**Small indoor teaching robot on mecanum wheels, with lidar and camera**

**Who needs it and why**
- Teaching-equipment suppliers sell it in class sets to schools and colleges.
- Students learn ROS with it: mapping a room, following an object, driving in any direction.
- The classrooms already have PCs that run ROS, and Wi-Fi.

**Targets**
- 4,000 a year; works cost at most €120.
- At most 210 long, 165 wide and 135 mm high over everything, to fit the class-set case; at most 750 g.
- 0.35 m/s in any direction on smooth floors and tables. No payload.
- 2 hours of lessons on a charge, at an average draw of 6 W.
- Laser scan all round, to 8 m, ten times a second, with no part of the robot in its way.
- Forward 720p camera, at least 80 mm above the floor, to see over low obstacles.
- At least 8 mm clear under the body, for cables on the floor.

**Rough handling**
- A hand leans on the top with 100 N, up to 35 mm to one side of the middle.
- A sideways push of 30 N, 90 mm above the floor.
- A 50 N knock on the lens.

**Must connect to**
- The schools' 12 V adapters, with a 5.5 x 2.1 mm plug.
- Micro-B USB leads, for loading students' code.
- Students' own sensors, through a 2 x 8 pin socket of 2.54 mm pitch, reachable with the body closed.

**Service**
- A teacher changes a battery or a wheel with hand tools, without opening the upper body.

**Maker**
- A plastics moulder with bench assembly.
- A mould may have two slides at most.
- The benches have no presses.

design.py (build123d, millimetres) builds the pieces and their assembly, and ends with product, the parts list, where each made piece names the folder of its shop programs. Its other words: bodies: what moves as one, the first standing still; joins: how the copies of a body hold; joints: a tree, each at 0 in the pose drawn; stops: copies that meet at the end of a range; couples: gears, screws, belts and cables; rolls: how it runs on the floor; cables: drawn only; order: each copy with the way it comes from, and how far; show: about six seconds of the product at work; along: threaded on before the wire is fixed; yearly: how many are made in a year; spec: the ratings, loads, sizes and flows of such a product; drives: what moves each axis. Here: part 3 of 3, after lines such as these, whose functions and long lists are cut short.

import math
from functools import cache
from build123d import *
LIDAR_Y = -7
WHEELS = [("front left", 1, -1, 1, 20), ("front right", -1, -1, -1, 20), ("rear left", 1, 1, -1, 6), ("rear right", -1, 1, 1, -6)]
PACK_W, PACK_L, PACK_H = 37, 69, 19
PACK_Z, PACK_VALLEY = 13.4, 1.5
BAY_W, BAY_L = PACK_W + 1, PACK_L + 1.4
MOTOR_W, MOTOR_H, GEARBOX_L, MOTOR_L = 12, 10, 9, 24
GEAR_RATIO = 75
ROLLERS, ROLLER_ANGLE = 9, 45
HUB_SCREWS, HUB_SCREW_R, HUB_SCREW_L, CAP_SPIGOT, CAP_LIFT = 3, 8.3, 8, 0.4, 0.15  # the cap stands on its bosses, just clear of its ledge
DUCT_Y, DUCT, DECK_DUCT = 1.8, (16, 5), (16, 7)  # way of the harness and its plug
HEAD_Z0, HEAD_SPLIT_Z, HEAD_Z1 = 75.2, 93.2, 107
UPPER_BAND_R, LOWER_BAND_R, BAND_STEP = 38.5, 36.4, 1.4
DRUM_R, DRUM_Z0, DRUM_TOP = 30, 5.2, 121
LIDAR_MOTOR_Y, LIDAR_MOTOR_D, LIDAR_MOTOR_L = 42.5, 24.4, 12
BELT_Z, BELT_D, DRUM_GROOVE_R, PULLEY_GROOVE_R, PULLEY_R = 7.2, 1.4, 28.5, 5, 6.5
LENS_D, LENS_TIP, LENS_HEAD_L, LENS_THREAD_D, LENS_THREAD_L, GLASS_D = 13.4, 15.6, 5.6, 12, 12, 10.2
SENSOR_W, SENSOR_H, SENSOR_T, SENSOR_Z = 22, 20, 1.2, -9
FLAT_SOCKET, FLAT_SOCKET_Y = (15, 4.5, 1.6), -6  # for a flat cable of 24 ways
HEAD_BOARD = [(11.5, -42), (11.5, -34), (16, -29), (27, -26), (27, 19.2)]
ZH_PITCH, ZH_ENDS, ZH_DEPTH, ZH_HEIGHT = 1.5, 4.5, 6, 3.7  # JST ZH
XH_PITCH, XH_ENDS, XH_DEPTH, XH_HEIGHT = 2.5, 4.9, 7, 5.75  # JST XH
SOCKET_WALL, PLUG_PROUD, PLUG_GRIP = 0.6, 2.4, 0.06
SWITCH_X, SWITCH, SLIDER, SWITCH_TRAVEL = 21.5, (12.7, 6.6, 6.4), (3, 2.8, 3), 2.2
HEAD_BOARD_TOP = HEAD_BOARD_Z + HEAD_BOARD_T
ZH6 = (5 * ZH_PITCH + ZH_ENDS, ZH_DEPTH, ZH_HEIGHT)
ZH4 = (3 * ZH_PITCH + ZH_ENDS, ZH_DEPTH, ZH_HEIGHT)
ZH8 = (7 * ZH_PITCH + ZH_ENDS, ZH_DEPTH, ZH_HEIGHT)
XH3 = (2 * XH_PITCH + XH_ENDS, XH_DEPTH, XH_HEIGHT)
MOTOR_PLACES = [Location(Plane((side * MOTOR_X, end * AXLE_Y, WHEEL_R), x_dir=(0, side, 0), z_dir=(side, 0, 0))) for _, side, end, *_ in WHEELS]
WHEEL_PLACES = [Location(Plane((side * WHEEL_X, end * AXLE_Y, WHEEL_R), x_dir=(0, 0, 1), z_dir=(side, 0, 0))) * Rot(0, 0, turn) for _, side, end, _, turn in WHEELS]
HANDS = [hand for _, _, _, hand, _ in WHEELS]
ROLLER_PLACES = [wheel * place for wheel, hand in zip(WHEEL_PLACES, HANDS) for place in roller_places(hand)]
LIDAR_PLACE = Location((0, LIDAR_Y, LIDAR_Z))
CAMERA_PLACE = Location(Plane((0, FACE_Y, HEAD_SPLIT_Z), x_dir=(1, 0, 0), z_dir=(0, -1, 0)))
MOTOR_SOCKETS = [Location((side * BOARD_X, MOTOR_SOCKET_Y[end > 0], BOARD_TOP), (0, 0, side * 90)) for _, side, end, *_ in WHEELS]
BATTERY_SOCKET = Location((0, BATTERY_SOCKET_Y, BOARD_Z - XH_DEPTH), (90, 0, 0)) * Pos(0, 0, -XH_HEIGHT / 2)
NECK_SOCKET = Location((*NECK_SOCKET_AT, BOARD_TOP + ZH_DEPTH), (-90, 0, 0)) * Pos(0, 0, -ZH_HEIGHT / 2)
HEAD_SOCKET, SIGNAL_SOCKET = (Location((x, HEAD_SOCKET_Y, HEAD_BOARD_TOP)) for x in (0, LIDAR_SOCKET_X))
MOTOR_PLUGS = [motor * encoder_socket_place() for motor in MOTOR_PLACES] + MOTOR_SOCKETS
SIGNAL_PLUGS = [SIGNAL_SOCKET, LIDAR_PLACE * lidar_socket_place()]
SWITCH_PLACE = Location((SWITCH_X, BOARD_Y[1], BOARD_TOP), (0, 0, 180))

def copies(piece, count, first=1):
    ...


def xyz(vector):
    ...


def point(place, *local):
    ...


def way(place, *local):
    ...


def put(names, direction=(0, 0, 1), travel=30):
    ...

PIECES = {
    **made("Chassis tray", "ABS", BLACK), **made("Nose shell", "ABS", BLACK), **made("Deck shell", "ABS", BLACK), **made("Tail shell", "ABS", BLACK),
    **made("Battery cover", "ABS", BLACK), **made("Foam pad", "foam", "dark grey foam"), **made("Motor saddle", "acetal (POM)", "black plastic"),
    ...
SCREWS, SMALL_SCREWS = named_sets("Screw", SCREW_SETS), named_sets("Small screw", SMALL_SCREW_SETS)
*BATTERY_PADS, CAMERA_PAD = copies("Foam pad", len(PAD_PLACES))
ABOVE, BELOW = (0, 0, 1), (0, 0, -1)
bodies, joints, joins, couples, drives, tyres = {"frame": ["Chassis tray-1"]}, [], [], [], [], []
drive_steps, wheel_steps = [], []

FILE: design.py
for i, ((name, side, end, hand, _), wheel) in enumerate(zip(WHEELS, WHEEL_PLACES)):
    n, outward, inward = i + 1, (side, 0, 0), (-side, 0, 0)
    outer, inner = (f"{half} hub {'right' if hand > 0 else 'left'} hand-{HANDS[:n].count(hand)}" for half in ("Outer", "Inner"))
    cores, treads, pins = (copies(f"Roller {piece}", ROLLERS, i * ROLLERS + 1) for piece in ("core", "tread", "pin"))
    hub_screws = copies("Hub screw", HUB_SCREWS, i * HUB_SCREWS + 1)
    axle = {"type": "hinge", "on": "frame", "at": point(wheel, 0, 0, 0), "axis": [1, 0, 0]}
    bodies[f"{name} wheel"] = [outer, inner, f"Hub cap-{n}", f"Axle screw-{n}", f"Coupler-{n}", f"Set screw-{n}", f"Output shaft-{n}", *hub_screws, *pins]
    bodies[f"{name} rotor"] = [f"Motor rotor-{n}"]
    joints.append({"name": f"{name} wheel", "moves": f"{name} wheel", **axle})
    joints.append({"name": f"{name} rotor", "moves": f"{name} rotor", **axle, "at": point(MOTOR_PLACES[i], 0, 0, -MOTOR_L / 2)})
    couples.append({"follows": f"{name} rotor", "drive": f"{name} wheel", "ratio": GEAR_RATIO, "between": [f"Motor rotor-{n}", f"Output shaft-{n}"], "unit": True})
    # At 6 V the gearmotor runs free at 293 rpm on 0.07 A and stalls at 69 mN m on 0.67 A: 25 mN m take 0.29 A at 187 rpm, and 55 take 0.55 A.
    # The controller allows 230 rpm (0.55 m/s, or 0.39 on the diagonal), which it reaches up to 15 mN m. 1 m/s2 takes 7 mN m with the sleeve's friction, and the rollers slip at 26.
    drives.append({"joint": f"{name} wheel", "by": [f"Gearbox-{n}", f"Output shaft-{n}"], "rated": 0.025, "peak": 0.055, "speed": 1380})
    tyres.append([f"{name} wheel", *treads])
    # Every JST plug holds by its contacts and a friction lock, and is drawn by hand
    joins += [[f"Motor plug-{n}", f"Motor encoder-{n}", "press"], [f"Motor plug-{n + len(WHEELS)}", f"Motor socket-{n}", "press"], [f"Motor socket-{n}", "Main board-1", "solder"]]
    steps = [{"put": [inner]}]  # it lies in a nest that holds the nine rollers until the outer hub is on
    for k, (core, tread, pin) in enumerate(zip(cores, treads, pins)):
        place, roller = ROLLER_PLACES[i * ROLLERS + k], f"{name} roller {k + 1}"
        bodies[roller] = [core, tread]
        joints.append({"name": roller, "type": "hinge", "on": f"{name} wheel", "moves": roller, "at": point(place, 0, 0, 0), "axis": way(place, 0, 0, 1)})
        joins.append([tread, core, "overmould"])
        steps += [{"group": roller, "steps": [{"put": [core]}, put(tread, way(place, 0, 0, 1), 25)]}, put(f"@{roller}", way(place, 1, 0, 0), 12), put(pin, way(place, 0, 0, 1), 28)]
    steps += [put(outer, outward), put(f"Axle screw-{n}", outward), put(f"Hub cap-{n}", outward), put(hub_screws, inward)]
    wheel_steps += [{"group": f"{name} wheel", "steps": steps}, put(f"@{name} wheel", outward, 25)]
    # Gearbox and coupler are pushed together until both meet the saddle; then a key through the sleeve tightens the set screw.
    drive_steps += [{"group": f"{name} coupler", "steps": [{"put": [f"Coupler-{n}"]}, put(f"Set screw-{n}", way(wheel, 0, 1, 0), 8)]}]
    drive_steps += [{"group": f"{name} drive", "steps": [
        {"put": [f"{piece}-{n}" for piece in ("Gearbox", "Motor can", "Motor encoder", "Motor rotor", "Output shaft")]},
        put(f"Motor plug-{n}", outward, 10), put(f"Motor saddle-{n}", outward, 25), put(f"@{name} coupler", outward, 15)]}, put(f"@{name} drive")]

bodies.update({"lidar drum": ["Lidar drum-1", "Lidar optics-1"], "lidar pulley": ["Lidar pulley-1"], "switch": ["Switch slider-1"]})
joints += [
    {"name": "lidar", "type": "hinge", "on": "frame", "moves": "lidar drum", "at": point(LIDAR_PLACE, 0, 0, BELT_Z), "axis": [0, 0, 1]},
    {"name": "lidar motor", "type": "hinge", "on": "frame", "moves": "lidar pulley", "at": point(LIDAR_PLACE, 0, LIDAR_MOTOR_Y, BELT_Z), "axis": [0, 0, 1]},
    {"name": "power switch", "type": "slide", "on": "frame", "moves": "switch", "at": point(SWITCH_PLACE, 0, 0, SWITCH[2] / 2), "axis": [1, 0, 0],
     "range": [0, SWITCH_TRAVEL], "holds_by": ["Switch slider-1", "Power switch-1"]},
]
couples.append({"follows": "lidar motor", "drive": "lidar", "between": ["Lidar pulley-1", "Lidar drum-1"], "belt": "Lidar belt-1"})
drives.append({"joint": "lidar", "by": ["Lidar motor-1", "Lidar pulley-1"], "rated": 0.002, "peak": 0.008, "speed": 3600})
PORTS, HEAD_PORTS = ["Neck socket-1", "Charging jack-1", *copies("USB socket", 2), "Expansion header-1"], ["Head socket-1", "Signal socket-1"]
joins += [[piece, "Main board-1", "solder"] for piece in [*PORTS, "Power switch-1", "Battery socket-1"]] + [[piece, "Head board-1", "solder"] for piece in HEAD_PORTS]
joins += [[*pair, "press"] for pair in (("Neck plug-1", "Neck socket-1"), ("Neck plug-2", "Head socket-1"), ("Signal plug-1", "Signal socket-1"),
                                        ("Signal plug-2", "Lidar base-1"), ("Battery plug-1", "Battery socket-1"))]
joins += [[pad, "Battery cover-1", "glue"] for pad in BATTERY_PADS] + [[CAMERA_PAD, "Upper head shell-1", "glue"]]
joins.append(["Lens barrel-1", "Lens holder-1", "glue"])  # a drop on the thread, once it is focused

FRONT = (0, -1, 0)
order = [
    {"put": ["Chassis tray-1"]},
    *drive_steps, put(SMALL_SCREWS["saddles"]),
    {"group": "main board", "steps": [
        {"put": ["Main board-1"]}, put(copies("Motor socket", 4) + PORTS, travel=15), put(["Power switch-1", "Switch slider-1"], travel=15), put("Battery socket-1", BELOW, 15)]},
    put("@main board"), put(SCREWS["main board"]),
    *[put(f"Motor plug-{i + 1 + len(WHEELS)}", (side, 0, 0), 6) for i, (_, side, *_) in enumerate(WHEELS)],
    put("Nose shell-1", travel=40), put(SCREWS["nose"], BELOW), put("Tail shell-1", travel=40), put(SCREWS["tail"], BELOW),
    {"group": "head board", "steps": [{"put": ["Head board-1"]}, put(HEAD_PORTS, travel=10)]},
    {"group": "camera", "steps": [{"put": ["Camera board-1", "Lens holder-1"]}, put(["Lens barrel-1", "Lens glass-1"], FRONT, 12)]},
    {"group": "lidar", "steps": [{"put": [f"Lidar {piece}-1" for piece in ("base", "motor", "pulley", "belt", "bearing", "drum", "optics")]}, put("Signal plug-2", FRONT, 8)]},
    {"group": "head cover", "steps": [{"put": ["Upper head shell-1"]}, put(CAMERA_PAD, BELOW, 20)]},
    {"group": "deck and head", "steps": [
        # The harness is threaded through the head's floor and the open neck before they are screwed together, then through the board's window.
        {"put": ["Lower head shell-1"]}, put("Neck-1", BELOW), put(SCREWS["neck top"]),
        put("@head board"), put(SMALL_SCREWS["head board"]), {"put": ["Neck plug-2"], "path": [[0, -5, 0], [0, 0, 30]]}, put("@camera"),
        # The lidar lies beside the open head, on its lead, while that is plugged in.
        {"put": ["Signal plug-1"], "path": [[0, -5, 0], [0, 0, 30]]}, put("@lidar"), put(SCREWS["lidar"]),
        put("@head cover", travel=35), put(SCREWS["head"], BELOW), put("Deck shell-1", BELOW), put(SCREWS["neck foot"], BELOW)]},
    # Deck and head lie beside the body while the harness is plugged in from above; its loop then goes into the nose.
    put("Neck plug-1"), put("@deck and head", travel=50), put(SCREWS["deck"], BELOW),
    *wheel_steps,
    {"group": "battery cover", "steps": [{"put": ["Battery cover-1"]}, put(BATTERY_PADS, travel=10)]},
    put("Battery plug-1", BELOW), put("Battery pack-1", BELOW), put("@battery cover", BELOW), put(SMALL_SCREWS["cover"], BELOW),
]


def wire(d, colour, *stops):
    return {"d": d, "finish": f"{colour} plastic", "through": [["frame", xyz(at), list(heading)] for at, heading in stops]}


def plug_back(place, size, across=0):
    return Vector(point(place, across, -PLUG_PROUD, size[2] / 2))


def lead(colours, size, first, second, *stops):
    """The wires between two ZH plugs, way 1 to way 1; between the plugs they gather in two layers.

    A stop is a point, a heading, and the side on which the last wire lies.
    """
    wires = []
    for k, colour in enumerate(colours):
        across = (k - (len(colours) - 1) / 2) * ZH_PITCH
        column, layer = (k // 2 - (len(colours) / 2 - 1) / 2) * WIRE_D, (k % 2 - 0.5) * WIRE_D
        between = [(Vector(at) + Vector(side) * column + Vector(heading).cross(Vector(side)).normalized() * layer, heading) for at, heading, side in stops]
        wires.append(wire(WIRE_D, colour, (plug_back(first, size, across), way(first, 0, -1, 0)), *between, (plug_back(second, size, across), way(second, 0, 1, 0))))
    return wires


# Supply rails
#   CHARGE  9 to 15 V, 1 A: a 12 V wall adapter (an accessory, not drawn), the jack, a diode, and the main board's TP5100 charger. That gives the
#           cells 1 A up to 8.4 V through the fuse, ends the charge, and pauses outside 0 to 45 C by the pack's thermistor, on the battery lead.
#   VBAT    7.4 V (8.4 full), 3 A: battery pack, battery lead, 3 A fuse, power switch
#   +5V     5.1 V from the main board's step-down converter. A resettable fuse of 1 A feeds the neck harness, the head board and the lidar
#           (4.75 to 5.25 V), and one of 0.5 A the expansion header.
#   +3V3    0.5 A, a regulator on each board: controllers, inertial sensor, encoders. The camera's 2.8 V and 1.5 V come from the head board's.
# Loads
#   Each wheel motor, 0.29 A rated: one bridge of a DRV8848 on VBAT, by two wires of its motor lead. The duty is held to 6 V, and a
#   sense resistor holds the current to 0.55 A, which gives the peak torque. With all four jammed the pack gives 2.3 A, or 2.7 when nearly empty.
#   Each encoder: two inputs of the ATmega32U4, by the other four wires of that lead
#   Lidar, 0.3 A with its motor: the ESP32's second serial port and a speed output, by the lidar lead
#   Camera: the ESP32's parallel port, by the flat cable
#   Programming: one USB socket goes to the ATmega32U4, the other through the neck harness to the ESP32's own USB port.
#   The boot button, held while the power is switched on, starts the ESP32's ROM loader whatever was uploaded before.
#   There is no brake and no stop button: the power switch cuts the drives, and a reset puts the drivers to sleep.
WIRE_D, BATTERY_WIRE_D, FLAT_CABLE_T = 0.8, 1.4, 0.3  # AWG 28 for 1 A, AWG 22 for 3 A
LEAD_BEND, FLAT_BEND, FLAT_LOOP_Z = 6, 1.7, 97
HARNESS_Z, HARNESS_LOOP_Y, HARNESS_LOOP_Z = 40, -78, 44  # under the deck's ribs; the loop in the nose leaves 150 below the deck
LIDAR_LOOP_Y, LIDAR_LOOP_Z = -32, 90.2  # the loop under the lidar's platform makes its lead 95 long
MOTOR_WIRES, SIGNAL_WIRES = ("red", "black", "yellow", "green", "blue", "white"), ("red", "black", "yellow", "green")
NECK_WIRES = ("red", "black", "yellow", "orange", "white", "green", "black", "blue")  # 5 V, ground, two serial lines, the twisted USB pair, ground, boot
LEFT, RIGHT, BACK = (1, 0, 0), (-1, 0, 0), (0, 1, 0)
cables = []
for i, (_, side, end, *_) in enumerate(WHEELS):  # motor leads, with half a twist
    a, b = plug_back(MOTOR_PLUGS[i], ZH6), plug_back(MOTOR_SOCKETS[i], ZH6)
    along, x = (0, -end, 0), b.X + side * (LEAD_BEND - 1)
    start, stop = Vector(x, a.Y - end * (abs(x - a.X) + 2), a.Z + 1.5), Vector(x, b.Y + end * (LEAD_BEND + 2), b.Z)
    cables += lead(MOTOR_WIRES, ZH6, MOTOR_PLUGS[i], MOTOR_SOCKETS[i], (start, along, (end, 0, 0)), ((start + stop) / 2, xyz((stop - start).normalized()), ABOVE), (stop, along, (-end, 0, 0)))

# Battery lead: plus, thermistor and minus lie in a corner of the bay, so the pack comes out on 90 of lead before its plug is drawn
for k, (colour, aside, down) in enumerate((("red", 2.9, 0.9), ("white", 1.4, 1.4), ("black", 1, 2.9))):
    b = plug_back(BATTERY_SOCKET, XH3, (1 - k) * XH_PITCH)
    x, z, turn_x = BAY_W / 2 - aside, PACK_Z + PACK_H - down, BAY_W / 2 - 4 + k * BATTERY_WIRE_D
    cables.append(wire(BATTERY_WIRE_D, colour, ((x, LEAD_BEND - PACK_L / 2, z), BACK), ((x, BAY_L / 2, z), BACK), ((turn_x, b.Y, b.Z - k * BATTERY_WIRE_D / 2), BELOW),
                       (((turn_x + b.X) / 2, b.Y, b.Z - LEAD_BEND - k * BATTERY_WIRE_D), RIGHT), (b, ABOVE)))
a, b = plug_back(NECK_SOCKET, ZH8), plug_back(HEAD_SOCKET, ZH8)  # neck harness
turn_r = LEAD_BEND + 1
lane_x, lane_y = a.X + 2 * turn_r, HARNESS_LOOP_Y + turn_r
cables += lead(NECK_WIRES, ZH8, NECK_SOCKET, HEAD_SOCKET, ((a.X, a.Y - 5.5, a.Z + 4), FRONT, LEFT), ((a.X, lane_y, HARNESS_LOOP_Z), FRONT, LEFT),
               ((a.X + turn_r, HARNESS_LOOP_Y, HARNESS_LOOP_Z), LEFT, BACK), ((lane_x, lane_y, HARNESS_LOOP_Z), BACK, RIGHT),
               ((lane_x, a.Y - 3 * LEAD_BEND, HARNESS_LOOP_Z - 2), BACK, ABOVE), ((lane_x, a.Y, HARNESS_Z), BACK, LEFT), ((0, DUCT_Y - LEAD_BEND, HARNESS_Z), BACK, LEFT),
               ((0, DUCT_Y, HARNESS_Z + LEAD_BEND), ABOVE, LEFT), ((0, DUCT_Y, b.Z - LEAD_BEND - 1), ABOVE, LEFT))
a, b = plug_back(SIGNAL_PLUGS[0], ZH4), plug_back(SIGNAL_PLUGS[1], ZH4)  # lidar lead
cables += lead(SIGNAL_WIRES, ZH4, *SIGNAL_PLUGS, ((a.X, LIDAR_Y + 4, a.Z + 2.5), FRONT, LEFT), ((a.X + 2 * LEAD_BEND, LIDAR_LOOP_Y + 2 * turn_r, LIDAR_LOOP_Z - 1), LEFT, BACK),
               ((a.X + 2 * LEAD_BEND + turn_r, LIDAR_LOOP_Y + turn_r, LIDAR_LOOP_Z), FRONT, LEFT), ((a.X + LEAD_BEND, LIDAR_LOOP_Y, LIDAR_LOOP_Z + 1), RIGHT, FRONT),
               ((b.X, b.Y - LEAD_BEND - 2, b.Z - 0.5), BACK, RIGHT))
a = Vector(point(CAMERA_PLACE, 0, FLAT_SOCKET_Y + FLAT_SOCKET[1] / 2, SENSOR_Z - SENSOR_T - FLAT_SOCKET[2] / 2))  # flat cable, with a loop to lift the camera out
b = Vector(0, HEAD_BOARD[0][1] + 1, HEAD_BOARD_TOP + 1)
cables.append(wire(FLAT_CABLE_T, "orange", (a, ABOVE), ((0, a.Y, FLAT_LOOP_Z), ABOVE), ((0, a.Y + FLAT_BEND, FLAT_LOOP_Z + FLAT_BEND), BACK),
                   ((0, a.Y + 2 * FLAT_BEND, FLAT_LOOP_Z), BELOW), ((0, a.Y + 2 * FLAT_BEND, b.Z + 2 * FLAT_BEND), BELOW), (b, BACK)))

product = {
    "name": "Mecanum ROS teaching robot with lidar and camera",
    "yearly": 4000,
    "pieces": PIECES,
    "bodies": bodies,
    "joins": joins,
    "joints": joints,
    "stops": [{"joint": "power switch", "at": at, "between": ["Switch slider-1", "Power switch-1"]} for at in (0, SWITCH_TRAVEL)],
    "couples": couples,
    "drives": drives,
    "rolls": {"along": list(FRONT), "wheels": tyres},
    "cables": cables,
    "order": order,
    "show": [
        {"move": {"lidar": 360}, "seconds": 1, "steady": True},
        {"move": {"roll": 220, "lidar": 1440}, "seconds": 2.5, "steady": True},
        {"move": {"roll": 0, "lidar": 2520}, "seconds": 2.5, "steady": True},
    ],
    "spec": {
        "size": [148, 185, 121], "grams": 600,
        "volts": 7.4, "watts": 6, "run_hours": 2,
        "loads": [  # it has no payload: these are a hand that leans on the head or pushes it aside, and a knock on the lens
            {"on": "Upper head shell-1", "newtons": 100, "way": list(BELOW), "at": [UPPER_BAND_R - 4, LIDAR_Y, HEAD_Z1]},
            {"on": "Lidar drum-1", "newtons": 100, "way": list(BELOW), "at": [0, LIDAR_Y, DRUM_TOP]},
            {"on": "Lower head shell-1", "newtons": 30, "way": list(RIGHT), "at": [LOWER_BAND_R, LIDAR_Y, HEAD_SPLIT_Z - 2 * BAND_STEP]},
            {"on": "Lens barrel-1", "newtons": 50, "way": list(BACK), "at": point(CAMERA_PLACE, 0, 0, LENS_TIP)},
        ],
    },
}
